We print large plastic prototypes and moulding patterns for our customers, and the machines we buy in are too small or need a floor-standing unit.
We want our own bench-top resin 3D printer, which hardens liquid resin with light, layer by layer.

1. Parts: up to 260 x 145 x 370 mm, solid if need be, and up to 16 kg.
2. Detail: image dots of 0.06 mm or finer. Layers adjustable from 0.05 to 0.15 mm.
3. Speed: a part 370 mm tall that fills a quarter of the base area, in 0.1 mm layers, within 16 hours.
4. Bench place: 700 mm wide, 500 mm deep and 1,000 mm high with the door shut, not counting plugs. Our lift trolley takes 90 kg, so the empty printer may weigh no more.
5. Mains: 100 to 240 V, single phase, through a standard IEC C13 lead, and no more than 1.1 kW.
6. Resin: it comes in our 1.25 litre aluminium bottles, 86 mm in diameter and 250 mm long, with a 32 x 3 mm neck thread. Our filler can alter the bottle. The printer must top itself up from the bottle, shut off the resin if power fails, and let the operator change bottles by hand during a job.
7. Leaks: if the resin tank leaks, its whole contents must be caught in the machine and stay out of the electrics.
8. Mistakes: a hardened part left in the tank must not break anything when the next job starts.
9. Access: finished parts come out from the front without tools. Opening the door must cut both the curing light and the motion.
10. Wear: whatever forms the image must be replaceable from the front with hand tools, without taking covers off.
11. Volume and cost: 300 machines a year, at a made cost of no more than €4,500 each, bought parts included.

---

**What has to be lifted, and how fast**

1. *Loads.* A 16 kg part weighs 157 N. I allow 6 kPa for peeling a layer off the tank floor: over a 298 x 168 mm plate that is 300 N, to be tested. I design for 21 kg, about the whole build space in solid resin. With a 6 kg head the lift carries 206 + 300 + 59 = 565 N.
2. *Time.* 370 mm in 0.1 mm layers is 3,700 layers. Sixteen hours leave 15.6 s for each.

**Making a whole layer at once**

3. *The part hangs and grows out of a shallow tank.* A part that sinks into its resin needs a tank as deep as itself: 260 x 145 x 370 mm is 14 litres before any clearance, all of it able to leak. The shallow tank holds 360 x 200 x 8.35 mm, or 0.6 litre.
4. *An LCD masks the light.* A laser filling a quarter of the area, 9,425 mm², with lines 0.1 mm apart draws 94 m. Even at 5 m/s that takes 19 s. A projector with 3,840 dots across 260 mm gives 0.068 mm, too coarse. A 13.6 inch panel of 6480 x 3600 dots gives 0.047 mm.
5. *Light comes from 28 LED cells*, 7 x 4 at 43 mm pitch, so it covers 301 x 172 mm. Only a 0.3 mm cover glass, its thin clear bonding tape and the 0.15 mm FEP film part LCD and resin, which keeps the dots sharp. A 6 mm toughened glass carries the panel.

**Lifting from one side**

6. *One column stands behind the tank.* Two columns, one at each end of the tank, would remove the overhang but need a second screw module, which the cost aim speaks against. The price is a moment on the single guide block: 565 N x 0.149 m = 84 N m.
7. *The ball screw has a 5 mm lead.* At 0.9 N m and 90% it gives 2π x 0.9 x 0.9 / 0.005 = 1,018 N. A 10 mm lead gives 509 N, less than the load. One full motor step is 5 / 200 = 0.025 mm. A spring-set brake holds the head without power.
8. *The drive limits its own force going down.* A forgotten part would otherwise meet 1,000 N or more above the glass. The limit is 150 N over what the free head needs. With about 35 N of friction scatter and 55 N of rotor inertia, I estimate 240 N.
9. *The plate hangs by two bars on two hooks.* One lever turns two cams past centre onto polyurethane pads, at an estimated 230 N each. Together that exceeds the 240 N from below, though a push near the plate's end can still tip it. Swing the lever 60 degrees and the plate slides out forwards.

**Keeping resin in its place**

10. *The bottle stands mouth down beside the plate.* In line behind the plate its 86 mm would take the depth from 449 to 535 mm. A solenoid rocks a finger that lifts the valve 3 mm, and a spring shuts it. An ultrasonic sensor reads the tank's level.
11. *The deck is also the drip tray.* It is a 20 mm aluminium plate with a kerb and three catch pits, and it locates column, tank, LCD and light. In steel, deck and column would add about 22 kg and bring the machine to 99 kg. A casting tool at an assumed €50,000 would put €167 on each first-year machine, so the deck is milled.
12. *The LCD is a module.* Its frame drops into the deck, plugs itself in and takes four M4 screws. Adhesive tape seals the seam.

**Power and door**

13. The two supplies deliver 800 W; at 85% they draw about 940 W, or 9.4 A at 100 V. The printer loads them less: 16 LED strings x 0.7 A x 36 V is 403 W and 6 A at 24 V is 144 W, so it draws at most about 640 W, or 6.4 A. A C14 inlet with a 10 A fuse carries that.
14. A two-channel magnetic switch in the door post holds two relays. Their contacts in series feed the motor, its brake and the LED enable. The feed valve's solenoid isn't wired through them yet. The pane is tinted against the curing light.

**How 300 a year shapes the pieces**

- Deck, column, arm, tank and LCD frame: milled 6061. The deck's seats for column, LCD and tank are cut in one set-up, so that they agree.
- Sills, eaves, rails and heat sink: extrusions, sawn and drilled, so each keeps one section along its length.
- Roof, panels, liner, carriers and floor: laser-cut sheet, bent where needed.
- Light baffle, bottle sleeve, sensor tower and the bottle's base cup and vent cap: moulded ABS with drafted walls.
- Valve cap and poppet: turned acetal. Gaskets: cut from sheet.
- Bought: screw module, motor with drive, LCD, glass, lenses, LEDs, fans, supplies, computer, touchscreen, hinges, sensors, solenoid and bottle.

**Building from the deck outwards**

1. Join front posts, deck rails and deck; add rear posts, sills, feet and the rear beam.
2. Bolt the screw module to the column, set it on its dowels, and add the motor from below.
3. Stack the light engine on the bench and bolt it under the deck. Hang the board carriers and slide in the wired floor.
4. Fit head and LCD module, then top frame, rear corners and liner.
5. Fit bottle holder, valve dock, level sensor, door switch and lights.
6. Close eaves, rear panels, roof, front and sides; hang the door.
7. Add tank, plate and bottle. Level the plate on the tank's film, with the glass under it, and set the stop screws.

**Verdict on each need**

1. Parts: size met. The plate is 298 x 168 mm, and 422 mm stay clear between the raised plate and the tank's rim. The 16 kg is to be tested: the screw module must be confirmed for 150 N m, and I estimate that the plate sinks 0.28 mm under full load.
2. Detail: dots met at 0.047 mm. Layers met in motion, at 0.025 mm a step; curing depth is to be tested.
3. Speed: to be tested. An 8 mm lift at 30 mm/s, the return at 5 mm/s and about 2 s of light take 3.9 s, which leaves nearly 12 s for resin to flow. A section that fills the plate may need some 90 s to settle, so solid blocks will be slow.
4. Bench place: met, at 627 x 449 x 895 mm over hinges and screw heads, and 77 kg empty.
5. Mains: met, at no more than 950 W of the 1,100 W allowed.
6. Resin: the valve shuts without power, met. Topping up and clean bottle changes are to be tested. The part in need 3 takes 3.5 litres, so somebody must change bottles during the job, which stands still while the door is open.
7. Leaks: missed. The tray holds about 0.27 of the 0.6 litre, and the rest runs over the front edge. Glands, tape and gaskets guard the electrics, to be tested. A leak sensor in the tray must shut the feed valve before the tray overflows, or a slow leak could draw in the whole 1.25 litre bottle. As the tray may be full by then, a trough along the front edge must hold the 0.6 litre still in the tank; it has to clear door and touchscreen, and takes some of the 51 mm of bench depth still free. Along the 531 mm of low kerb it needs about 38 x 30 mm inside. Hung above the touchscreen, it would hide part of the screen from an operator who stands, so its place has to be worked out. So has the sensor: it must notice clear and black resin alike, and needs a sealed way through the deck and a socket on the motion board.
8. Mistakes: to be tested with a force gauge, against the 240 N estimate, and with hardened parts left under the plate's middle and under its end. Film, glass and LCD must survive both.
9. Access: met for parts, light and lift, missed for the feed valve. Its solenoid bypasses the door relays, so with the door open it could go on moving and letting in resin; it must draw its current through them too. The fans stay powered with the door open. There is no separate stop button; opening the door stops only light and lift. Whether the fans may run on behind their grilles is a question for the buyer.
10. Wear: met, with the tank lifted out, the tape off and four screws undone. The plate must then be levelled again, and the tape renewed.
11. Cost: not shown. Bought parts, making and assembly must be added up against the €4,500 before release. One column, stock frame rails, cut sheet and only five moulded pieces serve it.

The model that follows still lacks the leak sensor, the trough and the solenoid's wiring through the door relays. None may be missing when it is released, and the buyer must have answered about the fans by then.

design.py (build123d, millimetres) builds the pieces and their assembly, and ends with product, the parts list, where each made piece names the folder of its shop programs. Its other words: bodies: what moves as one, the first standing still; joins: how the copies of a body hold; joints: a tree, each at 0 in the pose drawn; after: joints that move first; holds_by: the pair that keeps a setting, or hand, or load; lifts_off: kept on by its weight, or free to be pulled out; stops: copies that meet at the end of a range; loops: pins that close a linkage; couples: gears, screws, belts and cables; followers: pushed along until they touch; springs: their two ends; order: each copy with the way it comes from, and how far; show: about six seconds of the product at work; comes_out: pulls right out; along: threaded on before the wire is fixed; yearly: how many are made in a year; spec: the ratings, loads, sizes and flows of such a product; drives: what moves each axis; tools: tool points with their payload; unit: two parts of one bought reducer or screw; harnesses: wires and cables with their ends, holds and runs, cut to length. Part 1 of 7:

FILE: design.py
"""Industrial resin LCD printer: build space 292 x 163 x 410.

Pieces that have one place are drawn on the machine's datum (x right, y back, z up from the bench),
the door's with the door shut. Repeated small pieces have an origin of their own.
"""
import functools
import math
from dataclasses import dataclass

from build123d import *


RIGHT, LEFT, BACK, FRONT, UP, DOWN = (1, 0, 0), (-1, 0, 0), (0, 1, 0), (0, -1, 0), (0, 0, 1), (0, 0, -1)
SIDES = (1, -1)

# ---------------------------------------------------------------- Cabinet
WIDTH, DEPTH, HEIGHT = 622, 447, 895
EDGE_R = 34
SEAM = 0.3
SIDE_X, FRONT_Y, BACK_Y = WIDTH / 2, -DEPTH / 2, DEPTH / 2
FLAT_X = SIDE_X - EDGE_R
CORNER_DEPTH = 45
JAMB_Y, REAR_Y = FRONT_Y + CORNER_DEPTH, BACK_Y - CORNER_DEPTH
JAMB_X, JAMB_SCREW_X = 289, 297
JAMB_BACK_Y = JAMB_Y + 45  # depth of the front posts
JAMB_HEAD_Z, ROOF_LIP_Z = 881, HEIGHT - 11
SILL_X, SILL_Z = 251, 11
FLOOR_Z, EAVE_Z = SILL_Z + EDGE_R, HEIGHT - EDGE_R
FLOOR_X, FLOOR_FLANGE_X = 269.5, 247
DECK_Z, DECK_T = 268, 20  # thickness of the deck
UNDER_Z = DECK_Z - DECK_T
KERB_X, KERB_Y, KERB_W, KERB_Z = 265.5, 96, 5, DECK_Z + 5  # it closes a tray round the vat and one at each side of the column
FRONT_KERB_Z, TRAY_R, DAM_XS = DECK_Z + 2, 10, (52, 56)  # it is low where the vat crosses it; two dams keep the rear trays from the drive
CATCH_XS, CATCH_YS, CATCH_Z = (226, 256), ((-168, -48), (-8, 88)), UNDER_Z + 4  # catch pits before and behind the vat's clamps; with them the tray holds 0.27 litres
BEAM_X, BEAM_T, BEAM_H = 270, 10, 60  # it carries the deck's rear edge, behind the column
BROW_Z = 253  # the base slopes down to here from the deck's edge
WAIST = [(SILL_X, SILL_Z), (242, BROW_Z), (FLAT_X, EAVE_Z)]  # the arc that edges the silver corners
WAIST_X = 241.5
CHEEK_T = 6
FRAME_X, RAIL, POST = 285, 20, 25
POST_Y = REAR_Y - POST
CORE_THREAD, TAPPED_WEB = 15, 5  # depth of thread in the rails' cores and in the webs of eaves and door rails
DECK_RAIL_Z, TOP_RAIL_Z = DECK_Z - RAIL / 2, 875
RAIL_IN_X, RAIL_OUT_X = FRAME_X - RAIL / 2, FRAME_X + RAIL / 2
CEILING_Z = TOP_RAIL_Z - RAIL / 2
TOP_RAIL_SEAT = RAIL + 1  # in the front posts; the rear posts alone set the rails' height
CROSS_Y = REAR_Y - RAIL / 2
BRACKET_T, BRACKET_POST, BRACKET_RAIL = 3, 11, 13
FOOT_X, FOOT_YS, FOOT_THREAD = 284, (-160, 135), 10
SHEET, SIDE_T, LINER_T, TAB_T = 2, 3, 1.5, 3
REBATE = 11
MID_Y = (JAMB_BACK_Y + REAR_Y) / 2
LINER_Y = REAR_Y + TAB_T
REAR_KERB_Y = LINER_Y + LINER_T + 0.5  # the liner laps inside the kerb, and drips into the trays
DECK_BACK_Y = REAR_KERB_Y + KERB_W
PANEL_Y, FIN_W, FIN_Y, FIN_SCREW_X = 219, 13, 211, 270  # the back panels lie on a fin of each rear corner
REAR_HOLLOW_X, REAR_HOLLOW_ZS = 297, ((112, 266), (325, 530), (582, 814))  # in the rear corners
TAB_ZS, TAB_HOLE, TAB_W, TAB_H = (302, 553, 837), 17.5, 45, 26
APRON_Z, FASCIA_TOP_Z = 228.5, 227.5
FASCIA_Y, FASCIA_T = FRONT_Y + 0.5, 4
BULKHEAD_Y = FASCIA_Y + FASCIA_T + SHEET
SCREEN_W, SCREEN_H, SCREEN_Z, SCREEN_R = 217, 136, 141, 1
SCREEN_GASKET, SCREEN_SQUEEZE = 2, 0.3
GRIP_X, GRIP_ZS, GRIP_DEPTH = 299, (276, 381), 18
LOCK_X, LOCK_Z, LOCK_W, LOCK_H, LOCK_R, LOCK_DEPTH = 296.5, 612, 15, 44, 4, 22
LIGHT_X, LIGHT_Z, LIGHT_LENGTH = 297, 745, 210
COVER_X, COVER_TOP_Z, COVER_T = 272, 620, 1.5
CLIP_Y, CLIP_ZS = JAMB_BACK_Y - 8, (280, 573)
CAMERA_X, GROMMET_Z = 252, CEILING_Z - 8
LEAD_HOLE, CABLE_HOLE = 6, 10
LOUVRE_PITCH, LOUVRE_W = 10, 4
SIDE_LOUVRES, REAR_LOUVRES = (23, 100, 70), (41, 220, 50)  # count, z, length

# ---------------------------------------------------------------- Door
DOOR_OPEN, DOOR_SWING, DOOR_GAP = 110, 180, 2  # the filter fan draws its air in through the gap
DOOR_Y = JAMB_Y - DOOR_GAP
PIVOT = (-SIDE_X - 1.5, JAMB_Y - DOOR_GAP / 2)  # the hinges' links are drawn as one pin
HINGE_X, HINGE_ZS = -300, [328 + 241 * k for k in range(3)]
HINGE_W, HINGE_H, HINGE_T = 18, 90, 6
LINK_WELL, LINK_NOTCH = 19, 4  # depths of the room for the links
HINGE_HOLES = [(dx, s * dz) for s in SIDES for dx, dz in ((0, 40), (0, 31), (2, 21))]
PANE_Y, PANE_T, PANE_R = FRONT_Y + CHEEK_T, 3, 8
PANE_ZS = (288, 870)  # between the door's rails
PANE_SCREW_Y, PANE_SCREW_ZS = -204, [305 + 268 * k for k in range(3)]
PANE_GROOVE_Y, PANE_GROOVE_ZS, PANE_PLAY = PANE_Y + PANE_T + 0.4, (279, 876), 2  # each rail holds the pane's edge in a groove; it has room to grow at top and sides
TIE_Y, TIE_T, TIE_R, TIE_PLAY = DOOR_Y - 8, 5, 5, 0.5
BOTTOM_TIE_X, BOTTOM_TIE_ZS = JAMB_X - TIE_PLAY, (274, 295)
TOP_TIE_X, TOP_TIE_ZS, TOP_TIE_R = 306, (865, 884), 14
TIE_SCREW_ZS = (281, 877)
TIE_END_HOLES = ((250, TIE_SCREW_ZS[0]), (281, TIE_SCREW_ZS[0]), (283, TIE_SCREW_ZS[1]), (299, 871))  # two at each corner keep the door square
STRIKER_W, STRIKER_H, STRIKER_R = 14, 38, 3  # it faces the middle of the door switch
STRIKER_SEAT, STRIKER_T = 2.5, 4
FLUTE_DEPTH, FLUTE_ZS = 14, ((390, 568), (581, 590), (635, 835), (848, 861))  # hollows in the lock stile
BUMPER = (294, 310)
DOOR_FOOT = [(FRONT_Y, BROW_Z + 2), (DOOR_Y, DECK_Z + 1.3)]  # it follows the slope of the base

# ---------------------------------------------------------------- Z stage and head
PRINT_Y = -28  # middle of the mask
COLUMN_W, COLUMN_Y, COLUMN_T, COLUMN_TOP_Z = 100, 138, 40, 874  # depth of the column
MODULE_W, MODULE_LENGTH, MODULE_H = 60, 600, 33
MODULE_TOP_Z = DECK_Z + MODULE_LENGTH
SCREW_Y, SCREW_D, LEAD = COLUMN_Y - 18, 12, 5
BLOCK_Y, BLOCK_Z, BLOCK_LENGTH = COLUMN_Y - MODULE_H, 808, 74
THRUST_Z, BEARING_COVER_T = DECK_Z - 17, 3  # underside of the fixed bearings
HOUSING_Z, FLANGE_T = DECK_Z - 59, 10
MOTOR_Z, MOTOR_W, MOTOR_LENGTH, MOTOR_HOLES = HOUSING_Z - FLANGE_T, 57, 120, 47.14  # NEMA 23
MOTOR_SEAMS = (11, 46, 56, 90)  # behind front cap, stator, rear cap and brake
SPIGOT_D, SPIGOT_DEPTH = 38.1, 2.5
COUPLING_ZS = (HOUSING_Z + 4, HOUSING_Z + 24)  # its two hubs
COLUMN_DOWELS = [(s * 40, COLUMN_Y + COLUMN_T / 2, DECK_Z) for s in SIDES]
DOWEL_D, DOWEL_DEPTH, DOWEL_LENGTH, DOWEL_OUT = 6, 12, 24, 13  # pressed into column and arm
DOWEL_SLOT, DOWEL_SLOT_Z = (DOWEL_D + 3, DOWEL_D + 0.05), DECK_Z - DOWEL_OUT - 1  # of each pair, the right dowel enters a hole and the left a slot that points at it
COLUMN_GROOVE, GROOVE_EXIT_ZS, COLUMN_HOLLOW, STEP_Y = 8, (301, 330), 22, CROSS_Y - RAIL / 2 - 0.5  # in the column's back
HOLLOW_ZS, HOLLOW_W, HOLLOW_H = [DECK_Z + 135 + 175 * k for k in range(3)], 44, 160
BLOCK_W, BALL_D, BALL_Y = 39, 4, SCREW_Y + 1
WIPER_SCREW_X, WIPER_SCREW = 13.5, (5, 2)
FLAG_X, LIMIT_ZS = 41, (378, 843)  # the low sensor slows the plate 3 above the membrane, the top one is home
CARRIAGE_Y = BLOCK_Y - 15
CARRIAGE_BACK_Y, BLOCK_PLAY = BLOCK_Y + 2, 0.5  # the left flank of a groove is pushed against the block and squares the carriage; the right one stands clear
ARM_SCREW_X, ARM_DOWEL_Z = 77, 820
ARM_DOWELS = [(s * ARM_SCREW_X, CARRIAGE_Y, ARM_DOWEL_Z) for s in SIDES]
ARM_X, ARM_TOP_Z, ARM_ROOF_Z, TUNNEL_X, ARM_CHAMFER = 103, 846, 831, 62, 2
ARM_WEB, ARM_LOW_Z = 7, 796.5
HOOK_X, HOOK_LIP_X, HOOK_ZS, HOOK_YS, HOOK_RS = 92, 79, (772, 821), (-88, 44), (2, 1)
BAR_ZS, BAR_LENGTH, BAR_X = (781, 794), 144, 67
CAM_PAST, CAM_DROP = 0.4, 3.6  # the cam's centre lies past its pivot, over the middle of the plate
CAM_Y, CAM_Z, CAM_R, CAM_W = PRINT_Y + CAM_PAST, 804.5, 6.2, 15.4
LUG_X = 78.7
PIVOT_D, PIVOT_LENGTH = 6, 35  # hardened dowels ISO 8734, pressed through the lugs
PIVOT_COLLAR, SET_SCREW, WAVE_T, CAM_BORE = (12, 5), 3, 0.5, PIVOT_D + 0.05
NOTCH_Y = CAM_Y + 11
LEVER_Y, LEVER_T, LEVER_SWING = CAM_Y - CAM_PAST - CAM_R, 4, 60
LEVER_XS, LEVER_ZS, LEVER_GRIP_ZS = (52, 56, 78), (811, 834, 859), (837, 857)  # grip, shoulder, side; foot, arch, top
STOP_D, STOP_ALONG, LEVER_HOLES = 5, 17.5, 11  # the stop meets the lever between its screws
STOP_OFF = CAM_Y - LEVER_Y + LEVER_T + STOP_D / 2
STOP_Y = CAM_Y - STOP_ALONG * math.sin(math.radians(LEVER_SWING)) - STOP_OFF * math.cos(math.radians(LEVER_SWING))
STOP_Z = CAM_Z + STOP_ALONG * math.cos(math.radians(LEVER_SWING)) - STOP_OFF * math.sin(math.radians(LEVER_SWING))
PLATE_W, PLATE_D, PLATE_Z, PLATE_T, PLATE_EDGE, PLATE_CROWN = 298, 168, 715, 17, 3, (60, 44)
HANGER_X, HANGER_Y, HANGER_Z, HANGER_D, HANGER_SEAT = 73, 47, 728, 10, 12
HANDLE_Y, HANDLE_Z, HANDLE_D = 63, 786.5, 14
PAD_SEAT, PAD_D, PAD_T, PAD_SQUEEZE, SHOE_D, SHOE_T = 10, 8.5, 5, 0.8, 9.5, 2  # about 230 N on each bar
SHOE_Z = CAM_Z - CAM_DROP - CAM_R - SHOE_T  # pressed; it stays there when the lever opens, though it then rises by the squeeze
PAD_Z = SHOE_Z + PAD_SQUEEZE - PAD_T
PLATE_STOP_D = 5
PLATE_STOP = (85, PRINT_Y + (BAR_LENGTH + PLATE_STOP_D) / 2)

# ---------------------------------------------------------------- Mask and vat
MASK_X, MASK_YS, MASK_Z, MASK_HOLES = 185, (-160, 85), DECK_Z - 10, 352
DECK_WINDOW, WINDOW, SUPPORT_GLASS, LCD, COVER_GLASS = (308, 180), (302, 169), (314, 178), (308, 176), (326, 188)
LEDGE_Z, SUPPORT_Z, LCD_Z, COVER_Z, GLASS_Z = 263.3, 263.8, 269.8, 271.2, 271.5  # the resin lies 0.45 over the LCD, so that the pixels stay sharp
GASKET_T = 1  # closed-cell foam tape; it seals by its two adhesive faces, and puts no load on the glass
GASKET_Z = COVER_Z - GASKET_T
TAPE_T, TAPE_LAP = 0.2, 7  # over the seam round the mask frame, and over its screws and lifting threads
PLUG_Y, PLUG_W, TAIL_W, TAIL_Z = -151, 40, 48, MASK_Z + 3
PLUG_D, PLUG_SEAT_Z, TONGUE, PLUG_LEAD = 8, TAIL_Z + 1, (34, 3), 0.8
MEMBRANE_T, DRAW, GROOVE_PLAY = 0.15, 2, 1  # its screws pull the cassette this far past the vat's rim, for 1.3 N/mm in the film
RIM_Z = GLASS_Z + MEMBRANE_T
DOWN_TRAVEL, UP_TRAVEL = PLATE_Z - GLASS_Z - MEMBRANE_T, 10
BUFFER_Z = BLOCK_Z + BLOCK_LENGTH / 2 + UP_TRAVEL
LOW_STOP_Z = KERB_Z + DOWN_TRAVEL + 6  # top of the stop screws' heads
ANVIL_X, ANVIL_Y, ANVIL_W = 75, KERB_Y + KERB_W, 14  # two pads of the kerb take the carriage's stop screws
VAT_W, VAT_D, VAT_R, VAT_TOP_Z, VAT_CHAMFER, BLEND_R = 444, 244, 22, 293, 1.5, 6
VAT_Y = PRINT_Y - VAT_D / 2
PULL_W, PULL_OUT, PULL_Z = 100, 7, DECK_Z + 12
FINGER_ROOM_W, FINGER_ROOM_D = 222, 9
WELL, WELL_Y, WELL_R = (360, 200), PRINT_Y + 5, 10  # its rear left corner lies beside the glass, under the level sensor
BAY_X, BAY_W, BAY_Z = 215, 32, 281  # a ledge under the dock's outlet, which drains into the well
FILL_Z = 280  # 0.6 litres; the sunken plate lifts it to 288
RAMP_Z, LIP_Z = 285, 292  # the spout's floor climbs from the well to its lip
CASSETTE, CASSETTE_R, CASSETTE_BAND, RING_T, CASSETTE_T = (387, 227), 23.5, 10, 3, 5
GROOVE_Z = RIM_Z + CASSETTE_T + DRAW
SPOUT_X, SPOUT_W, SPOUT_OUT, SPOUT_Z, SPOUT_R, SPOUT_WALL = -153, 48, 10, DECK_Z + 11, 6, 5
RAMP_RUN = WELL_Y - WELL[1] / 2 - VAT_Y + SPOUT_OUT
SPOUT_RAMP = Plane((SPOUT_X, VAT_Y - SPOUT_OUT, LIP_Z), RIGHT, (0, -RAMP_RUN, LIP_Z - RAMP_Z))
CUT_OUT_X, CUT_OUT_W, CUT_OUT_H, CUT_OUT_R = 210, 100, 11, 25  # handle cut-outs
VAT_LEGS = [(s * 202, PRINT_Y + 95) for s in SIDES]  # in the vat's rear
VAT_PINS = [(s * 213, PRINT_Y - 95) for s in SIDES]  # in the deck's front, beside the track of the legs
LEG_D, LEG_LENGTH, LEG_OUT, LEG_SOCKET = 8, 12, 4, (8.2, 5)  # sliding on legs and pins, the vat clears the glass all the way
LEG_DEPTH, SOLE_X, SOLE_H = LEG_LENGTH - LEG_OUT + 0.5, MASK_X + TAPE_LAP + 4, 0.5  # the vat stands on its two ends, clear of the tape
CLAMP_X, CLAMP_Z, CLAMP_T, CLAMP_SCREW, CLAMP_HOLE = 243, 276, 6, 6, 6.2
CLAMP_THREADS, CLAMP_THREAD_DEPTH = [(s * CLAMP_X, PRINT_Y, DECK_Z) for s in SIDES], 13  # blind, so that the tray is tight
CLAMP_W, CLAMP_NOSE, CLAMP_HEEL = 16, 31, (9, 15)
KNOB_D, KNOB_H, KNOB_SHANK, KNURLS = 24, 5, 25, 48

# ---------------------------------------------------------------- Light engine
CELL, COLUMNS, ROWS = 43, 7, 4
ROW_YS = [PRINT_Y + (j - (ROWS - 1) / 2) * CELL for j in range(ROWS)]
CELLS = [((i - (COLUMNS - 1) / 2) * CELL, y) for y in ROW_YS for i in range(COLUMNS)]
ENGINE_X, ENGINE_Y, WALL_T = 163, 95, 3
WALL_YS = (PRINT_Y - ENGINE_Y - WALL_T, PRINT_Y + ENGINE_Y + WALL_T)
SINK_X, SINK_Z, SINK_BASE, FIN_H, FIN_T, FIN_PITCH, FINS = 180, 104, 8, 23, 2.5, 10, 19
BOARD_T = 1.6
LED_Z = SINK_Z + BOARD_T
LED_SCREWS = [((k - COLUMNS / 2) * CELL, 9 * SIDES[k % 2]) for k in range(COLUMNS + 1)]
PIPE, PIPE_LENGTH, PIPE_Z = 6.5, 50, LED_Z + 1.9
HOLDER_ZS = (156, 176)
PILLARS = [(s * 140, PRINT_Y + t * 90) for s in SIDES for t in SIDES]  # they centre the optics on the heat sink, and hold the pipes 0.5 over the emitters
PILLAR_D, PILLAR_H, PILLAR_SPIGOT, PILLAR_HOLE, PILLAR_LEAD = 8, HOLDER_ZS[0] - SINK_Z, (3.9, 3), (4, 4), 0.5
SPACER = 35
PIPE_PLATE_ZS = (HOLDER_ZS[0] - SHEET, HOLDER_ZS[0] - 2 * SHEET - SPACER)
FIRST_LENS_D, FIRST_LENS_T, FIRST_LENS_Z = 16, 5.5, 161.7  # at this gap from the pipe, the mask is lit evenly across the cell
SECOND_LENS_D, SECOND_LENS_T, SECOND_LENS_Z = 20, 7, 168.2
OUTPUT_LENS_D, OUTPUT_LENS_EDGE, OUTPUT_LENS_T = 62, 2, 14
LENS_EDGE, LENS_STOP, LENS_PLAY, APERTURE = 1.5, 13, 0.1, 15
LENS_SEATS = ((SECOND_LENS_D + LENS_PLAY, HOLDER_ZS[1], SECOND_LENS_Z), (FIRST_LENS_D + LENS_PLAY, SECOND_LENS_Z, FIRST_LENS_Z))  # bore, mouth, floor
GRID_Z, GRID_WAIST_Z, GRID_TOP_Z, GRID_WALL, GRID_FLANGE, DAM_T = HOLDER_ZS[1] + SHEET, 212, 236, 2.6, 2.5, 1.2
GRID_HOLE = 4.8  # ISO 273 coarse, for the scatter of the moulding's length
THERMOSTAT_AT = (172.5, PRINT_Y + 60, SINK_Z)
FAN_X, FAN, FAN_T, FAN_HOLES, FAN_SCREW = 75, 120, 25, 105, (5.5, 13)
FAN_WALL, FAN_GAP, FAN_SHAFT, BLADES, BLADE_T, BLADE_PITCHES = 2, 0.5, 3, 7, 1.2, (55, 28)  # all fans; degrees at root and tip
MASK_FAN_X, MASK_FAN_Z, MASK_FAN, MASK_FAN_T, MASK_FAN_HOLES, GUARD_T = 102, 208, 60, 15, 50, 4

# ---------------------------------------------------------------- Resin feed
BOTTLE_X, BOTTLE_Y, BOTTLE_D = 213, 50, 86
VENT_ZS, VENT_D = (549, 599, 630), 91
BOTTLE_WALL, CUP_WALL, VENT_WALL, AIR_HOLE = 0.8, 1.4, 2, 6
BASE_Z = VENT_ZS[1] - CUP_WALL
NECK_D, NECK_PITCH, NECK_LENGTH, RELIEF_D, RELIEF = 32, 3, 11, 32.6, 4.5
DOCK_Z, SHELF_ZS, COLLAR_D, COLLAR_R = 346, (299, 304), 56, 1
SCALLOPS, SCALLOP_D, SCALLOP_CIRCLE = 28, 5, 59.5
SHELF_XS, SHELF_Y, DOCK_LEG_XS, DOCK_LEG_W, DOCK_D = (188, 258), BOTTLE_Y - 27, (230, 248), 48, 46
SUMP_Z, SUMP_FALL, SUMP_R, DOCK_CHAMFER = SHELF_ZS[1], 10, 8, 1  # the cup's floor falls by these degrees to the outlet
NOZZLE_D, NOZZLE_Z, NOZZLE_CHAMFER, SEAT_Z, STEM_Z, VALVE_LIFT = 38, 325, 1.5, 329, 318, 3
SUMP_D = NOZZLE_D + 0.4
SUMP_FLOOR = Plane((BOTTLE_X, BOTTLE_Y, SUMP_Z)).rotated((0, -SUMP_FALL, 0))
PORT_D, LAND_D, THROAT_D, SPIDER_D = 10, 14, 24, 26  # bores of the valve cap; the seal covers the land however the poppet leans
CAP_OUTSIDE = [(NOZZLE_D / 2 - NOZZLE_CHAMFER, NOZZLE_Z - DOCK_Z), (NOZZLE_D / 2, NOZZLE_Z - DOCK_Z + NOZZLE_CHAMFER), (NOZZLE_D / 2, 0), (COLLAR_D / 2, 0, COLLAR_R), (COLLAR_D / 2, NECK_LENGTH, COLLAR_R)]
CAP_BORES = [(SPIDER_D / 2, 0), (SPIDER_D / 2, -SHEET), (THROAT_D / 2, -SHEET), (THROAT_D / 2, SEAT_Z - DOCK_Z),
             (LAND_D / 2, SEAT_Z - DOCK_Z), (LAND_D / 2, SEAT_Z - DOCK_Z - 1), (PORT_D / 2, SEAT_Z - DOCK_Z - 1)]
STEM_D, STEM_LENGTH, DISC_D, DISC_T, SEAL_T = 6, 30, 18, 3, 1.5
DISC_Z = SEAT_Z + SEAL_T
MOUTH = 0.8 * SEAL_T  # the thread draws the bottle's mouth this far down on its gasket
SPRING_ZS = (DISC_Z + DISC_T, DOCK_Z - SHEET)
SPRING_D, SPRING_WIRE, SPRING_COILS, SPRING_FREE = 8.5, 0.5, 7, 19  # 1.3 N shut and 1.8 N open, under the empty cartridge's 2.6 N
OUTLET_X, OUTLET = 201, (21, 10)  # it drains faster than the port fills
DRIP_WALL, DRIP_Z = 1.5, SHELF_ZS[0] - 1.2  # drip nose round the outlet
RACK_Y, RACK_W, RACK_TOP_Z = 102, 128, 620
RACK_FOOT_W, RACK_FOOT_T, RACK_FOOT_H = 96, 16, 40
SLEEVE_ZS, SLEEVE_WALL, ARCH_D, ARCH_Z = (383, 474), 2.6, 80, 374
BOTTLE_GUIDED = 85
BOSS_X, BOSS_ROOT_R, RIB_T, INSERT_D, INSERT_LENGTH = 19, 1, 1.2, 5, 8  # on the back of the sleeve
SOLENOID_Y, SOLENOID_H, COIL_D, CORE_D, CORE_ZS, PLUNGER_D = 134, 38, 25, 12, (6, 34), 8
FINGER_Z, FINGER_T, FINGER_H, NOSE_D, FORK_PIN = 322, 2.5, 10, 6, 3
FULCRUM_Y, FULCRUM_D, FULCRUM_LENGTH, FULCRUM_THREAD = (BOTTLE_Y + SOLENOID_Y) / 2, 4, 4, 3  # shoulder screw DIN 923
EAR_T, EAR_WASHER, WEIR_Z = 8, 0.8, 313.5
EAR_X, EAR_TOP_Z = BOTTLE_X + FINGER_T / 2 + EAR_WASHER, FINGER_Z + FINGER_H / 2
LASH, SEAL_GROOVE = 1, 4.6  # at rest the finger stands clear of the stem, so the valve always shuts
FEED_STROKE, NOSE_Z = VALVE_LIFT + LASH, STEM_Z - LASH
FINGER_SWING = math.degrees(math.atan(FEED_STROKE / (SOLENOID_Y - FULCRUM_Y)))
TOWER_XS, TOWER_TOP_Z, TOWER_CHIN_Z, TOWER_WALL = (-200, -129), 420, 308, 2.5
TOWER_YS, TOWER_FOOT_Y = (60, 160), 101  # its head overhangs the vat, 4 behind the build plate
TOWER_TAB, TOWER_TAB_YS = 15, (108, 130)  # one tab behind and one at each side
EYE_X, EYE_ZS = -155, (359, 385)
SENSOR_X, SENSOR_Y, SENSOR_W, SENSOR_D, SENSOR_ZS = -160, 70.5, 30, 9, (347, 387)
SOUND_PIPE_X, SOUND_PIPE_D, SOUND_PIPE_Z = -168, 8, FILL_Z + 30  # it points straight down into the well, and reads from the dry membrane up
BRIDGE_Y, BRIDGE_ZS, STAND_T = 145.5, (307, 327), 3
STAND_X = SENSOR_X + SENSOR_W / 2
TOWER_NOTCH_W, TOWER_NOTCH_Z = 13, BRIDGE_ZS[1] + 1.5  # its flanks lean 3 degrees

# ---------------------------------------------------------------- Electrics
CARRIER_X, CARRIER_YS, CARRIER_Z, STANDOFF = 200, (-135, 145), 115, 10
CONTROL_FRONT_Y, CONTROL_NOTCH = -148, (-125, 168)  # the control carrier's front edge steps back for the mask's ribbon
BOARD_X = CARRIER_X + STANDOFF
PARTS_X = BOARD_X + BOARD_T
LED_DRIVER, MOTION_BOARD = (5, 160, 240, 80), (65, 170, 140, 100)  # y, z, length, height
TOP_SOCKETS = ("door", "right light", "left light", "filter fan", "solenoid", "level", "low limit", "top limit", "LED driver")
SOCKETS = {**{name: (13 + 13 * k, 208) for k, name in enumerate(TOP_SOCKETS)},  # y, z on the motion board
           "computer": (12, 162), "motor": (118, 170), "motor link": (124, 134), "thermostat": (68, 132), "supply": (108.5, 134),
           **{name: (12 + 13 * k, 132) for k, name in enumerate(("right fan", "right mask fan", "left mask fan", "left fan"))}}
SOCKET_ORDER = ("supply", "door", "level", "low limit", "top limit", "LED driver", "right mask fan", "thermostat", "computer", "motor", "motor link",
                "right light", "left light", "filter fan", "solenoid", "right fan", "left fan", "left mask fan")  # J1 onward
LED_SOCKET_Z, ENABLE_SOCKET = 135, (108, 184)  # on the LED driver
LED_PINS = ((3, 2), (4, 1), (5, 8), (6, 7))  # each string's plus and minus, at both ends of an LED cable
STRING_AMPS = 0.7
ANTENNA_X, ANTENNA_Z, ANTENNA_T = 185, 148, 0.8
COMPUTER, MASK_DRIVER = (-100, 208, 85, 56), (-80, 148, 85, 56)
SCREEN_BOX_XS, SCREEN_BOX_Y = (-10, 90), BULKHEAD_Y + 18  # the touchscreen's controller
LED_SUPPLY, LOGIC_SUPPLY = (-143, 150, 225, 124, 41), (143, 150, 215, 115, 30)  # x, y, length, width, height
PORT_Z, INLET_X, ETHERNET_X, USB_X = 150, -120, 150, 190
INLET_Y, COUPLER_Y, BLADE, BLADE_PITCH = PANEL_Y - 55, PANEL_Y - 32, (6.3, 10, 0.8), 9  # inner faces; the inlet's tabs, IEC 61210
POLE_PITCH, STRIP_Z, STRIP_W, POLE_H = 10, FLOOR_Z + 20, 16, 2  # terminal strips of the supplies
POLE_YS = [110 + POLE_PITCH * k for k in range(9)]  # L, N, earth, then minus and plus in turn
MAINS_Y, GAP_X = 68, 2.5  # the mains run on the floor before the supplies, and back between them
SPLITTER_X, SPLITTER, SPLITTER_TIERS = -100, (26, 32, 18), (FLOOR_Z + 5.5, FLOOR_Z + 13.5)  # the mains terminal block, and its two rows of entries
CRIMP_T, CRIMP_D, CRIMP_Z, CRIMP_REACH, CRIMP_ENTRY = 0.8, 4.6, 2.5, 15, 2  # ring lugs; the lock washers are as thick
DECK_BOND, SIDE_BOND_X, SIDE_BOND_Y = (-210, -152), 235, -110
EARTHS = {  # bare seat, the way it faces, and the way of its one lug
    "inlet": ((-18, 115, FLOOR_Z), UP, BACK),
    "supplies": ((-185, 50, FLOOR_Z), UP, RIGHT),
    "deck foot": ((*DECK_BOND, FLOOR_Z), UP, BACK),
    "right foot": ((SIDE_BOND_X, SIDE_BOND_Y, FLOOR_Z), UP, RIGHT),
    "left foot": ((-SIDE_BOND_X, SIDE_BOND_Y, FLOOR_Z), UP, LEFT),
    "panel": ((INLET_X - 20, PANEL_Y, 112), FRONT, RIGHT),
    "deck": ((*DECK_BOND, UNDER_Z), DOWN, BACK),
    "right side": ((SIDE_X - SIDE_T, MID_Y, 160), LEFT, FRONT),
    "left side": ((SIDE_T - SIDE_X, MID_Y, 160), RIGHT, FRONT),
}
FLOOR_EARTHS = [name for name, (_, face, _) in EARTHS.items() if face == UP]
EARTH_STUDS = {**dict.fromkeys(FLOOR_EARTHS, ("Floor-1", SHEET)), "panel": ("Port panel-1", SHEET), "right side": ("Side panel-1", SIDE_T), "left side": ("Side panel-2", SIDE_T)}
GLANDS = {"level": (EYE_X, 146), "solenoid": (245, 167), "low limit": (67, 171), "top limit": (92, 171)}  # in the deck, one to a lead
CABLE_WAYS, GLAND_THREAD, GLAND_SEAL_ZS = [(x, y, DECK_Z) for x, y in GLANDS.values()], 12, (14, 22)
FILTER_X, FILTER_Z, FILTER, FILTER_FAN_T, FILTER_HOLES = 208, 440, 80, 15, 71.5
THUMB_SCREW = (4, 8, 16, 3.5)  # DIN 653: thread, length, head and its height
THUMB_SEATS = [(FILTER_X, LINER_Y - SHEET, FILTER_Z + s * 50) for s in SIDES]
DUST_FILTER, MAGNET = (290, 140, 8), (6, 3)

# ---------------------------------------------------------------- Wiring
LEAD_D, DOOR_LEAD_D, CAMERA_LEAD_D = 3.2, 3.9, 3  # the cables that sensors, lights and solenoid come with, the door switch's and the camera's
DATA_D, COAX_D, MAINS_D = 4, 1.13, 7.8  # patch cables, the antenna's lead, and the sleeved wires to the port panel
RIBBON_PITCH, RIBBON_W, RIBBON_T, RIBBON_OFF, RIBBON_Z = 0.3, 18.3, 0.15, 2.5, MASK_DRIVER[1] - 11  # it runs along the engine's front wall
RIBBON = f"FFC 60-way {RIBBON_PITCH} pitch"
POST_LEAD_X, CLIP_REACH, CLIP_EYE, CLIP_MOUTH = 300, 8, 3.4, 2  # the leads behind the front posts
CLIP_LEAD_Y = JAMB_BACK_Y + CLIP_REACH - (COVER_T + CLIP_EYE) / 2
LANE_X, LANE_Z, FAN_LANE_Y = 252, 232, 48  # under the deck, along the carriers' top strips, and on the floor
MOUNT_W, MOUNT_H, MOUNT_T, MOUNT_SLOT = 9.5, 5, 1.5, (5, 2)  # the bridge and foot of every tie mount
MOUNT_REACH, PUSH_HOLE, CLAMP_WALL = 9.5, 4.8, 1.2  # from the cable to the screw or stud of its mount
CLAMP_R = MAINS_D / 2 + CLAMP_WALL
TIE_HOLE, GROOVE_TIE_Y, GROOVE_TIE_ZS = 4, COLUMN_Y + COLUMN_T - 5.5, [800 - 110 * k for k in range(5)]  # ties go round the wall of the column's groove
STAND_TIE_Y, STAND_TIE_Z = 128, 350  # and round a bar between two holes in the sensor stand
THERMOSTAT_LEGS, THERMOSTAT_PITCH = (22, 2.7), 5.08  # their tips, from the hole in its tab
JACK_WALL = 1
MOUTHS = {  # width, height and depth of the socket that each standard plug enters
    "RJ45": (11.9, 6.9, 13), "USB-A": (12.5, 5.1, 9), "USB-C": (8.4, 2.6, 6.5), "HDMI": (14, 4.6, 9), "U.FL": (1, 1, 0.3), "FFC 60": (RIBBON_W + 0.2, 0.5, 3),
    "JST GH 4": (6.4, 4.4, 3), "JST PH 2": (6, 4.7, 4.5), "JST PH 3": (8, 4.7, 4.5), "JST XA 3": (10, 6.6, 5), "JST VH 2": (8.1, 8.7, 7), "Micro-Fit 2x4": (13.1, 7.1, 6),
}


@dataclass
class Jack:
    """A socket of a bought unit: the middle of its mouth, the way its plug comes out, and the row of its pins."""

    unit: str
    plug: str
    at: tuple
    out: tuple
    row: tuple


def edge_jack(unit, layout, plug, out, up, raised=0):
    """At the front or rear end of a bought board."""
    y, z, length, _ = layout
    return Jack(unit, plug, (PARTS_X + raised + JACK_WALL + MOUTHS[plug][1] / 2, y + out[1] * length / 2, z + up), out, UP)


def top_jack(unit, layout, plug, back, up):
    """Upright on a bought board."""
    return Jack(unit, plug, (PARTS_X + JACK_WALL + MOUTHS[plug][2], layout[0] + back, layout[1] + up), RIGHT, BACK)


STACKED, VIDEO_UP, NETWORK_UP = 10, 11, 10  # a USB socket stands on the upper of the computer's two video sockets
JACKS = {
    **{name: edge_jack("Computer", COMPUTER, *where) for name, *where in (
        ("network", "RJ45", BACK, NETWORK_UP, 2), ("host", "USB-A", BACK, -NETWORK_UP), ("mask video", "HDMI", FRONT, -VIDEO_UP), ("screen video", "HDMI", FRONT, VIDEO_UP), ("touch", "USB-A", FRONT, VIDEO_UP, STACKED))},
    **{name: top_jack("Computer", COMPUTER, *where) for name, *where in (
        ("power", "JST VH 2", 24, -22), ("serial", "JST PH 3", 11, -22), ("mask power", "JST PH 2", -2, -22), ("antenna", "U.FL", -16, -22), ("camera", "JST GH 4", 14, 22))},
    "driver video": edge_jack("Mask driver", MASK_DRIVER, "HDMI", FRONT, 10),
    "driver ribbon": edge_jack("Mask driver", MASK_DRIVER, "FFC 60", FRONT, RIBBON_Z - MASK_DRIVER[1]),
    "driver power": top_jack("Mask driver", MASK_DRIVER, "JST PH 2", -22, -12),
    "mask ribbon": Jack("Mask socket", "FFC 60", (0, PLUG_Y, UNDER_Z - 6), DOWN, LEFT),
    "picture": Jack("Touchscreen", "HDMI", (SCREEN_BOX_XS[1], SCREEN_BOX_Y - 4.5, SCREEN_Z + 12), RIGHT, UP),
    "screen": Jack("Touchscreen", "USB-C", (SCREEN_BOX_XS[1], SCREEN_BOX_Y - 4.5, SCREEN_Z - 12), RIGHT, UP),
    "network port": Jack("Ethernet port", "RJ45", (ETHERNET_X, COUPLER_Y, PORT_Z), FRONT, RIGHT),
    "host port": Jack("USB port", "USB-A", (USB_X, COUPLER_Y, PORT_Z), FRONT, RIGHT),
    "drive": Jack("Z motor", "Micro-Fit 2x4", (MOTOR_W / 2 + 2, SCREW_Y - 9, MOTOR_Z - MOTOR_LENGTH + 18), RIGHT, BACK),
    "drive link": Jack("Z motor", "JST XA 3", (MOTOR_W / 2 + 2, SCREW_Y + 10, MOTOR_Z - MOTOR_LENGTH + 18), RIGHT, BACK),
}

# ---------------------------------------------------------------- Fastenings
PITCH = {3: 0.5, 4: 0.7, 5: 0.8, 6: 1, 8: 1.25, 10: 1.5, 12: 1.5}  # M12 is the fine thread of the cable glands
CLEARANCE = {3: 3.4, 4: 4.5, 5: 5.5, 6: 6.6, 8: 9}
PLASTIC_PRESS = 0.08  # interference of a press fit in plastic
COUNTERBORE = {3: 6.5, 4: 8, 5: 9.5, 6: 11, 8: 14}
CAP_HEAD, CAP_KEY = {3: 5.5, 4: 7, 5: 8.5, 6: 10, 8: 13}, {3: 2.5, 4: 3, 5: 4, 6: 5, 8: 6}
SMALL_KEY = {3: 2, 4: 2.5, 5: 3}
NUT = {3: (5.5, 2.4), 4: (7, 3.2), 6: (10, 5.2)}
CLINCH_HOLE, CLINCH_BODY = {3: 4.2, 4: 5.4}, {3: (6.3, 1.5), 4: (7.9, 2)}
STANDARD = {"Cap": "ISO4762", "Button": "ISO7380", "Sunk": "ISO10642"}
PRESS = 0.02  # dowel holes are reamed this much under size
DRAFT = 1  # degrees, on moulded walls
LEAN = math.tan(math.radians(DRAFT))
ROOT_R = 0.7  # at the foot of moulded ribs
FASTENINGS = []  # the screws of drive, head, plate, door ties, hinges and solenoid, and the finger's shoulder screw, go in with medium thread locker


@dataclass
class Screws:
    """Like screws of one joint. They bear at the seats and point along way; their thread bites after grip."""

    kind: str
    d: int
    length: int
    way: tuple
    grip: float
    seats: list
    sunk: float = 0  # depth of the counterbore
    both: bool = False  # again on the other side of the machine
    black: bool = False

    def __post_init__(self):
        self.piece = f"{self.kind} screw M{self.d}x{self.length}" + " black" * self.black
        self.places = [(tuple(seat), self.way) for seat in self.seats]
        if self.both:
            self.places += [((-x, y, z), (-u, v, w)) for (x, y, z), (u, v, w) in self.places]
        before = sum(len(other.places) for other in FASTENINGS if other.piece == self.piece)
        self.names = [f"{self.piece}-{before + k + 1}" for k in range(len(self.places))]
        FASTENINGS.append(self)


def square(u, v, across, along=None):
    """The four corners of a hole pattern about u, v."""
    return [(u + s * across / 2, v + t * (along or across) / 2) for s in SIDES for t in SIDES]


def board_holes(y, z, length, height, columns=2, rows=2):
    """Evenly spaced round the rim of a board."""
    return [(y + (length - 8) * (i / (columns - 1) - 0.5), z + (height - 8) * (j / (rows - 1) - 0.5))
            for i in range(columns) for j in range(rows) if i in (0, columns - 1) or j in (0, rows - 1)]


JAMB_FOOT = Screws("Cap", 6, 20, UP, 6, [(JAMB_SCREW_X, y, FLOOR_Z - 6) for y in (-168, -148)], sunk=30, both=True)
POST_FOOT = Screws("Cap", 8, 25, UP, 6, [(FRAME_X, POST_Y + POST / 2, FLOOR_Z - 6)], sunk=30, both=True)
DECK_RAIL_FRONT = Screws("Cap", 5, 22, RIGHT, 14, [(RAIL_IN_X + 6, y, DECK_RAIL_Z) for y in (-168, -150)], sunk=6, both=True)
DECK_RAIL_REAR = Screws("Cap", 6, 30, FRONT, 18, [(FRAME_X, POST_Y + 18, DECK_RAIL_Z)], sunk=7, both=True)
DECK_EDGE = Screws("Cap", 5, 25, LEFT, 14, [(RAIL_OUT_X - 6, y, DECK_RAIL_Z) for y in (-105, 5, 100, 125)], sunk=6, both=True)
BEAM = Screws("Cap", 6, 25, FRONT, BEAM_T, [(80 * k, DECK_BACK_Y + BEAM_T, DECK_Z - DECK_T / 2) for k in range(-3, 4)])
TOP_RAIL_FRONT = Screws("Cap", 5, 20, RIGHT, 14, [(RAIL_IN_X + 6, y, TOP_RAIL_Z) for y in (-158, -143)], sunk=6, both=True)
CROSS_RAIL_END = Screws("Cap", 6, 25, LEFT, 13.5, [(RAIL_OUT_X - 6.5, CROSS_Y, TOP_RAIL_Z)], sunk=6.5, both=True)
COLUMN_TIE = Screws("Cap", 5, 25, DOWN, 14, [(30, CROSS_Y, CEILING_Z + 14)], sunk=6, both=True)
BRACKET_LOW = Screws("Button", 4, 8, DOWN, BRACKET_T, [(FRAME_X, POST_Y - BRACKET_RAIL, DECK_Z + BRACKET_T)], both=True)
BRACKET_HIGH = Screws("Button", 4, 8, UP, BRACKET_T, [(FRAME_X, POST_Y - BRACKET_RAIL, CEILING_Z - BRACKET_T)], both=True)
BRACKET_BACK = Screws("Cap", 5, 40, BACK, POST + BRACKET_T, [(FRAME_X, POST_Y - BRACKET_T, z) for z in (DECK_Z + BRACKET_POST, CEILING_Z - BRACKET_POST)], both=True)
REAR_CORNER = Screws("Cap", 5, 35, BACK, POST, [(FRAME_X, POST_Y, z) for z in (100, 570)], both=True)
FRONT_CORNER = Screws("Cap", 5, 55, FRONT, JAMB_BACK_Y - JAMB_Y, [(JAMB_SCREW_X, JAMB_BACK_Y, z) for z in (90, 215)], both=True)
EAVE = Screws("Cap", 4, 20, RIGHT, 14, [(RAIL_IN_X + 6, MID_Y + dy, TOP_RAIL_Z) for dy in (-100, 0, 100)], sunk=6, both=True)
# Covers
FLOOR = Screws("Button", 4, 8, DOWN, SHEET, [(261, y, FLOOR_Z) for y in (-150, -50, 50, 150)], both=True)
TAB_OUTER = Screws("Button", 3, 8, BACK, TAB_T, [(FRAME_X + TAB_HOLE, REAR_Y, z) for z in TAB_ZS], both=True, black=True)
TAB_INNER = Screws("Button", 3, 8, BACK, TAB_T, [(FRAME_X - TAB_HOLE, REAR_Y, z) for z in TAB_ZS], both=True, black=True)
SIDE_PANEL = Screws("Sunk", 3, 8, LEFT, SIDE_T, [(SIDE_X, y, z) for y in (JAMB_BACK_Y - 4, REAR_Y + 4) for z in (70, 240, 430, 660, 800)], both=True, black=True)

BACK_PANEL = Screws("Button", 4, 8, FRONT, SHEET, [(FIN_SCREW_X, PANEL_Y + SHEET, z) for z in (285, 470, 660, 845)], both=True, black=True)
PORT_PANEL = Screws("Button", 4, 8, FRONT, SHEET, [(FIN_SCREW_X, PANEL_Y + SHEET, z) for z in (70, 250)], both=True, black=True)
PORT_PANEL_FOOT = Screws("Button", 4, 8, FRONT, SHEET, [(120, PANEL_Y + SHEET, FLOOR_Z + 11)], both=True)
CLIPS = Screws("Cap", 4, 10, RIGHT, COVER_T, [(JAMB_X - COVER_T, CLIP_Y, z) for z in CLIP_ZS], both=True)
APRON = Screws("Cap", 4, 12, UP, 4, [(x, JAMB_Y + 8, UNDER_Z - 4) for x in (-200, -70, 70, 200)])
LOCK = Screws("Sunk", 3, 30, BACK, LOCK_DEPTH, [(LOCK_X, JAMB_Y, LOCK_Z + s * 16) for s in SIDES], black=True)
LIGHTS = Screws("Button", 3, 8, FRONT, 2, [(LIGHT_X, JAMB_BACK_Y + 2, LIGHT_Z + s * (LIGHT_LENGTH / 2 - 5)) for s in SIDES], both=True)
CAMERA = Screws("Cap", 4, 20, DOWN, 14, [(CAMERA_X, CROSS_Y, CEILING_Z + 14)], sunk=6)
ROOF_STUDS = [(s * 265, MID_Y + dy) for s in SIDES for dy in (-125, -45, 45, 125)]
BULKHEAD_STUDS = [(x, z) for z in (FLOOR_Z + 11, APRON_Z - 7.5) for x in (-200, 0, 200)]
SCREEN_STUDS = square(0, SCREEN_Z, 248, 120)
LEFT_STANDOFFS, MOTION_STANDOFFS = board_holes(*LED_DRIVER, 5), board_holes(*MOTION_BOARD, 3, 3)
RIGHT_STANDOFFS = MOTION_STANDOFFS + board_holes(*COMPUTER) + board_holes(*MASK_DRIVER)
# Door
HINGE_POST = Screws("Sunk", 3, 12, BACK, HINGE_T, [(HINGE_X + dx, JAMB_Y, z + dz) for z in HINGE_ZS for dx, dz in HINGE_HOLES])
HINGE_DOOR = Screws("Sunk", 3, 12, FRONT, HINGE_T, [(HINGE_X + dx, DOOR_Y, z + dz) for z in HINGE_ZS for dx, dz in HINGE_HOLES])
TIE_ENDS = Screws("Button", 5, 16, FRONT, TIE_T, [(x, TIE_Y + TIE_T, z) for x, z in TIE_END_HOLES], both=True, black=True)
TIE_RAILS = Screws("Button", 4, 12, FRONT, TIE_T, [(x, TIE_Y + TIE_T, z) for z, last in zip(TIE_SCREW_ZS, (233, 268)) for x in (150, 200, last)], both=True, black=True)
PANE_CLAMP = Screws("Cap", 5, 12, RIGHT, SHEET + 1, [(JAMB_X - SHEET - 1, PANE_SCREW_Y, z) for z in PANE_SCREW_ZS], both=True, black=True)
STRIKER = Screws("Sunk", 4, 10, FRONT, STRIKER_T, [(LOCK_X, DOOR_Y - STRIKER_SEAT + STRIKER_T, LOCK_Z)])
DOOR_SCREWS = (HINGE_DOOR, TIE_ENDS, TIE_RAILS, PANE_CLAMP, STRIKER)
# Z stage
COLUMN_FOOT = Screws("Cap", 8, 40, UP, DECK_T, [(25, COLUMN_Y + dy, UNDER_Z) for dy in (13, 31)], both=True)
MODULE = Screws("Cap", 5, 12, BACK, 3, [(15, COLUMN_Y - 3, DECK_Z + 50 + 100 * k) for k in range(6)], sunk=6, both=True)
END_PLATE = Screws("Cap", 3, 10, DOWN, 3.5, [(25, SCREW_Y + 8, MODULE_TOP_Z + 3.5)], sunk=3.5, both=True)
HOUSING = Screws("Cap", 4, 20, UP, 10, [(25, SCREW_Y, DECK_Z - 10)], sunk=DECK_Z - 10 - HOUSING_Z, both=True)
BEARING_COVER = Screws("Button", 3, 8, UP, BEARING_COVER_T, [(x, y, THRUST_Z - BEARING_COVER_T) for x, y in square(0, SCREW_Y, 22)])
FLANGE = Screws("Cap", 4, 12, UP, 5, [(x, y, HOUSING_Z - 5) for x, y in square(0, SCREW_Y, 48, 20)], sunk=5)
MOTOR = Screws("Cap", 4, 14, UP, 5, [(x, y, MOTOR_Z - 5) for x, y in square(0, SCREW_Y, MOTOR_HOLES)])
COUPLING = Screws("Cap", 3, 10, BACK, 4.5, [(8, SCREW_Y - 4, z) for z in COUPLING_ZS], sunk=8)
LIMITS = Screws("Button", 3, 10, BACK, 4, [(FLAG_X, COLUMN_Y - 4, z + s * 9.5) for z in LIMIT_ZS for s in SIDES], black=True)
CARRIAGE = Screws("Cap", 5, 16, BACK, 9, [(x, BLOCK_Y - 9, z) for x, z in square(0, BLOCK_Z, 30)], sunk=6, black=True)
ARM = Screws("Cap", 6, 30, FRONT, CARRIAGE_BACK_Y - CARRIAGE_Y, [(ARM_SCREW_X, CARRIAGE_BACK_Y, z) for z in (ARM_DOWEL_Z - 15, ARM_DOWEL_Z + 15)], both=True)
# With the levelled plate lying on the membrane, the stop screws are run down on the kerb and locked
LOW_STOP = Screws("Cap", 6, 70, UP, BAR_ZS[0] - LOW_STOP_Z, [(ANVIL_X, ANVIL_Y, LOW_STOP_Z)], both=True, black=True)
FLAG = Screws("Button", 3, 6, FRONT, 1, [(FLAG_X + 10, CARRIAGE_BACK_Y + 1, z) for z in (823, 833)])
HOOKS = Screws("Cap", 4, 18, LEFT, ARM_X - HOOK_X, [(ARM_X, y, z) for y, z in square(sum(HOOK_YS) / 2, 811, 100, 10)], both=True)
LEVER = Screws("Button", 3, 10, BACK, LEVER_T, [(LUG_X - CAM_W / 2, LEVER_Y - LEVER_T, z) for z in (CAM_Z + STOP_ALONG - LEVER_HOLES / 2, CAM_Z + STOP_ALONG + LEVER_HOLES / 2)], both=True)
HANGERS = Screws("Cap", 5, 65, DOWN, BAR_ZS[1] - 7.5 - HANGER_Z, [(HANGER_X, PRINT_Y + s * HANGER_Y, BAR_ZS[1] - 7.5) for s in SIDES], sunk=7.5, both=True)
HANDLES = Screws("Cap", 4, 25, LEFT, 17, [(BAR_X + 17, PRINT_Y + s * HANDLE_Y, HANDLE_Z) for s in SIDES], sunk=8, both=True)
# Mask and vat
MASK = Screws("Cap", 4, 12, DOWN, 5.5, [(x, y, MASK_Z + 5.5) for x, y in square(0, PRINT_Y, MASK_HOLES, 200)], sunk=4.5)
LIFTING_THREADS = [(x, y, MASK_Z) for x, y in square(0, PRINT_Y, MASK_HOLES, 140)]  # the vat's knurled screws jack the mask off its plug in the front two, and are its handles in two opposite ones
SOCKET = Screws("Button", 3, 8, UP, 2, [(28, PLUG_Y, UNDER_Z - 2)], both=True)
CASSETTE_X, CASSETTE_Y = ((size - CASSETTE_BAND) / 2 for size in CASSETTE)
CORNER_INSET = (CASSETTE_R - CASSETTE_BAND / 2) * (1 - math.cos(math.radians(45)))
DRAW_HOLES = ((42, CASSETTE_Y), (125, CASSETTE_Y), (CASSETTE_X - CORNER_INSET, CASSETTE_Y - CORNER_INSET), (CASSETTE_X, 40))  # sides, corners and ends are drawn home alike
RING = Screws("Sunk", 3, 8, UP, RING_T + MEMBRANE_T, [(x, WELL_Y + s * y, GLASS_Z - RING_T) for s in SIDES for x, y in ((20, CASSETTE_Y), (85, CASSETTE_Y), (150, CASSETTE_Y), (CASSETTE_X, 75), (CASSETTE_X, 25))], both=True)
CASSETTE_SCREWS = Screws("Sunk", 3, 16, UP, RING_T + MEMBRANE_T + CASSETTE_T, [(x, WELL_Y + s * y, GLASS_Z - RING_T) for s in SIDES for x, y in DRAW_HOLES], both=True)
CASSETTE_THREADS = [(x, y, GROOVE_Z) for (x, y, _), _ in CASSETTE_SCREWS.places]
# Light engine
LED_BOARDS = Screws("Button", 3, 6, DOWN, BOARD_T, [(x, y + dy, LED_Z) for y in ROW_YS for x, dy in LED_SCREWS])
PIPE_PLATES = Screws("Cap", 4, 50, UP, 2 * SHEET + SPACER, [(x, y, PIPE_PLATE_ZS[1]) for x, y in square(0, PRINT_Y, 296, 2 * CELL)])
GRID = Screws("Cap", 4, 14, DOWN, GRID_FLANGE + SHEET, [(ENGINE_X - 6, PRINT_Y + dy, GRID_Z + GRID_FLANGE) for dy in (-70, 0, 70)], both=True)
WALL_HOLES = [(x, z) for x in (-2.5 * CELL, 0, 2.5 * CELL) for z in (SINK_Z - SINK_BASE / 2, sum(HOLDER_ZS) / 2)]
WALL_REAR = Screws("Button", 4, 10, FRONT, WALL_T, [(x, WALL_YS[1], z) for x, z in WALL_HOLES])
WALL_FRONT = Screws("Button", 4, 10, BACK, WALL_T, [(x, WALL_YS[0], z) for x, z in WALL_HOLES])
ENGINE_ENDS = Screws("Button", 4, 10, LEFT, SHEET, [(ENGINE_X + SHEET, PRINT_Y + s * 25, sum(HOLDER_ZS) / 2) for s in SIDES], both=True)
ENGINE = Screws("Cap", 4, 10, UP, WALL_T, [(x, PRINT_Y + s * (ENGINE_Y + 14), UNDER_Z - WALL_T) for s in SIDES for x in (60, 145)], both=True)
FAN_SEATS = [(x, y, FLOOR_Z - SHEET) for s in SIDES for x, y in square(s * FAN_X, PRINT_Y, FAN_HOLES)]  # from below, so that a fan slides out sideways
MASK_FANS = Screws("Button", 4, 25, BACK, GUARD_T + MASK_FAN_T, [(x, WALL_YS[0] - MASK_FAN_T - GUARD_T, z) for x, z in square(MASK_FAN_X, MASK_FAN_Z, MASK_FAN_HOLES)], both=True)
AIR_OUTLETS = Screws("Button", 4, 10, FRONT, GUARD_T, [(x, WALL_YS[1] + GUARD_T, z) for x, _, z in MASK_FANS.seats], both=True)
THERMOSTAT = Screws("Button", 3, 6, DOWN, 1.3, [(*THERMOSTAT_AT[:2], SINK_Z + 1.3)])
# Feed
DOCK = Screws("Cap", 5, 40, DOWN, SHELF_ZS[0] - DECK_Z, [(sum(DOCK_LEG_XS) / 2, BOTTLE_Y + s * 16, SHELF_ZS[0]) for s in SIDES], sunk=SHELF_ZS[1] - SHELF_ZS[0])  # from the chamber, so that it comes out for washing
RACK_FOOT = Screws("Cap", 5, 50, DOWN, RACK_FOOT_H, [(BOTTLE_X + s * 32, RACK_Y + SHEET + RACK_FOOT_T / 2, DECK_Z + RACK_FOOT_H) for s in SIDES])
RACK = Screws("Button", 4, 10, BACK, SHEET, [(x, RACK_Y, z) for x, z in square(BOTTLE_X, KERB_Z + 18, RACK_FOOT_W - 12, 20)], black=True)
SLEEVE = Screws("Button", 4, 10, FRONT, SHEET, [(x, RACK_Y + SHEET, z) for x, z in square(BOTTLE_X, sum(SLEEVE_ZS) / 2, 2 * BOSS_X, 60)])
SOLENOID = Screws("Button", 3, 8, DOWN, 2, [(BOTTLE_X + s * 21, SOLENOID_Y, DECK_Z + 2) for s in SIDES])
TOWER_HOLES = [hole for s, x in zip(SIDES, TOWER_XS[::-1]) for hole in ((sum(TOWER_XS) / 2 + s * 22, TOWER_YS[1] + TOWER_TAB / 2), (x + s * TOWER_TAB / 2, TOWER_TAB_YS[0] + TOWER_TAB / 2))]
TOWER = Screws("Cap", 4, 12, DOWN, 3, [(x, y, DECK_Z + 3) for x, y in TOWER_HOLES])
SENSOR = Screws("Button", 3, 8, LEFT, STAND_T, [(STAND_X + STAND_T, SENSOR_Y, sum(SENSOR_ZS) / 2 + s * 8) for s in SIDES])
SENSOR_STAND = Screws("Button", 4, 10, RIGHT, STAND_T, [(-COLUMN_W / 2 - STAND_T, y, sum(BRIDGE_ZS) / 2) for y in (160, 171)], black=True)
# Electrics
LEFT_BOARDS = Screws("Button", 3, 6, RIGHT, BOARD_T, [(-BOARD_X - BOARD_T, y, z) for y, z in LEFT_STANDOFFS])
RIGHT_BOARDS = Screws("Button", 3, 6, LEFT, BOARD_T, [(BOARD_X + BOARD_T, y, z) for y, z in RIGHT_STANDOFFS])
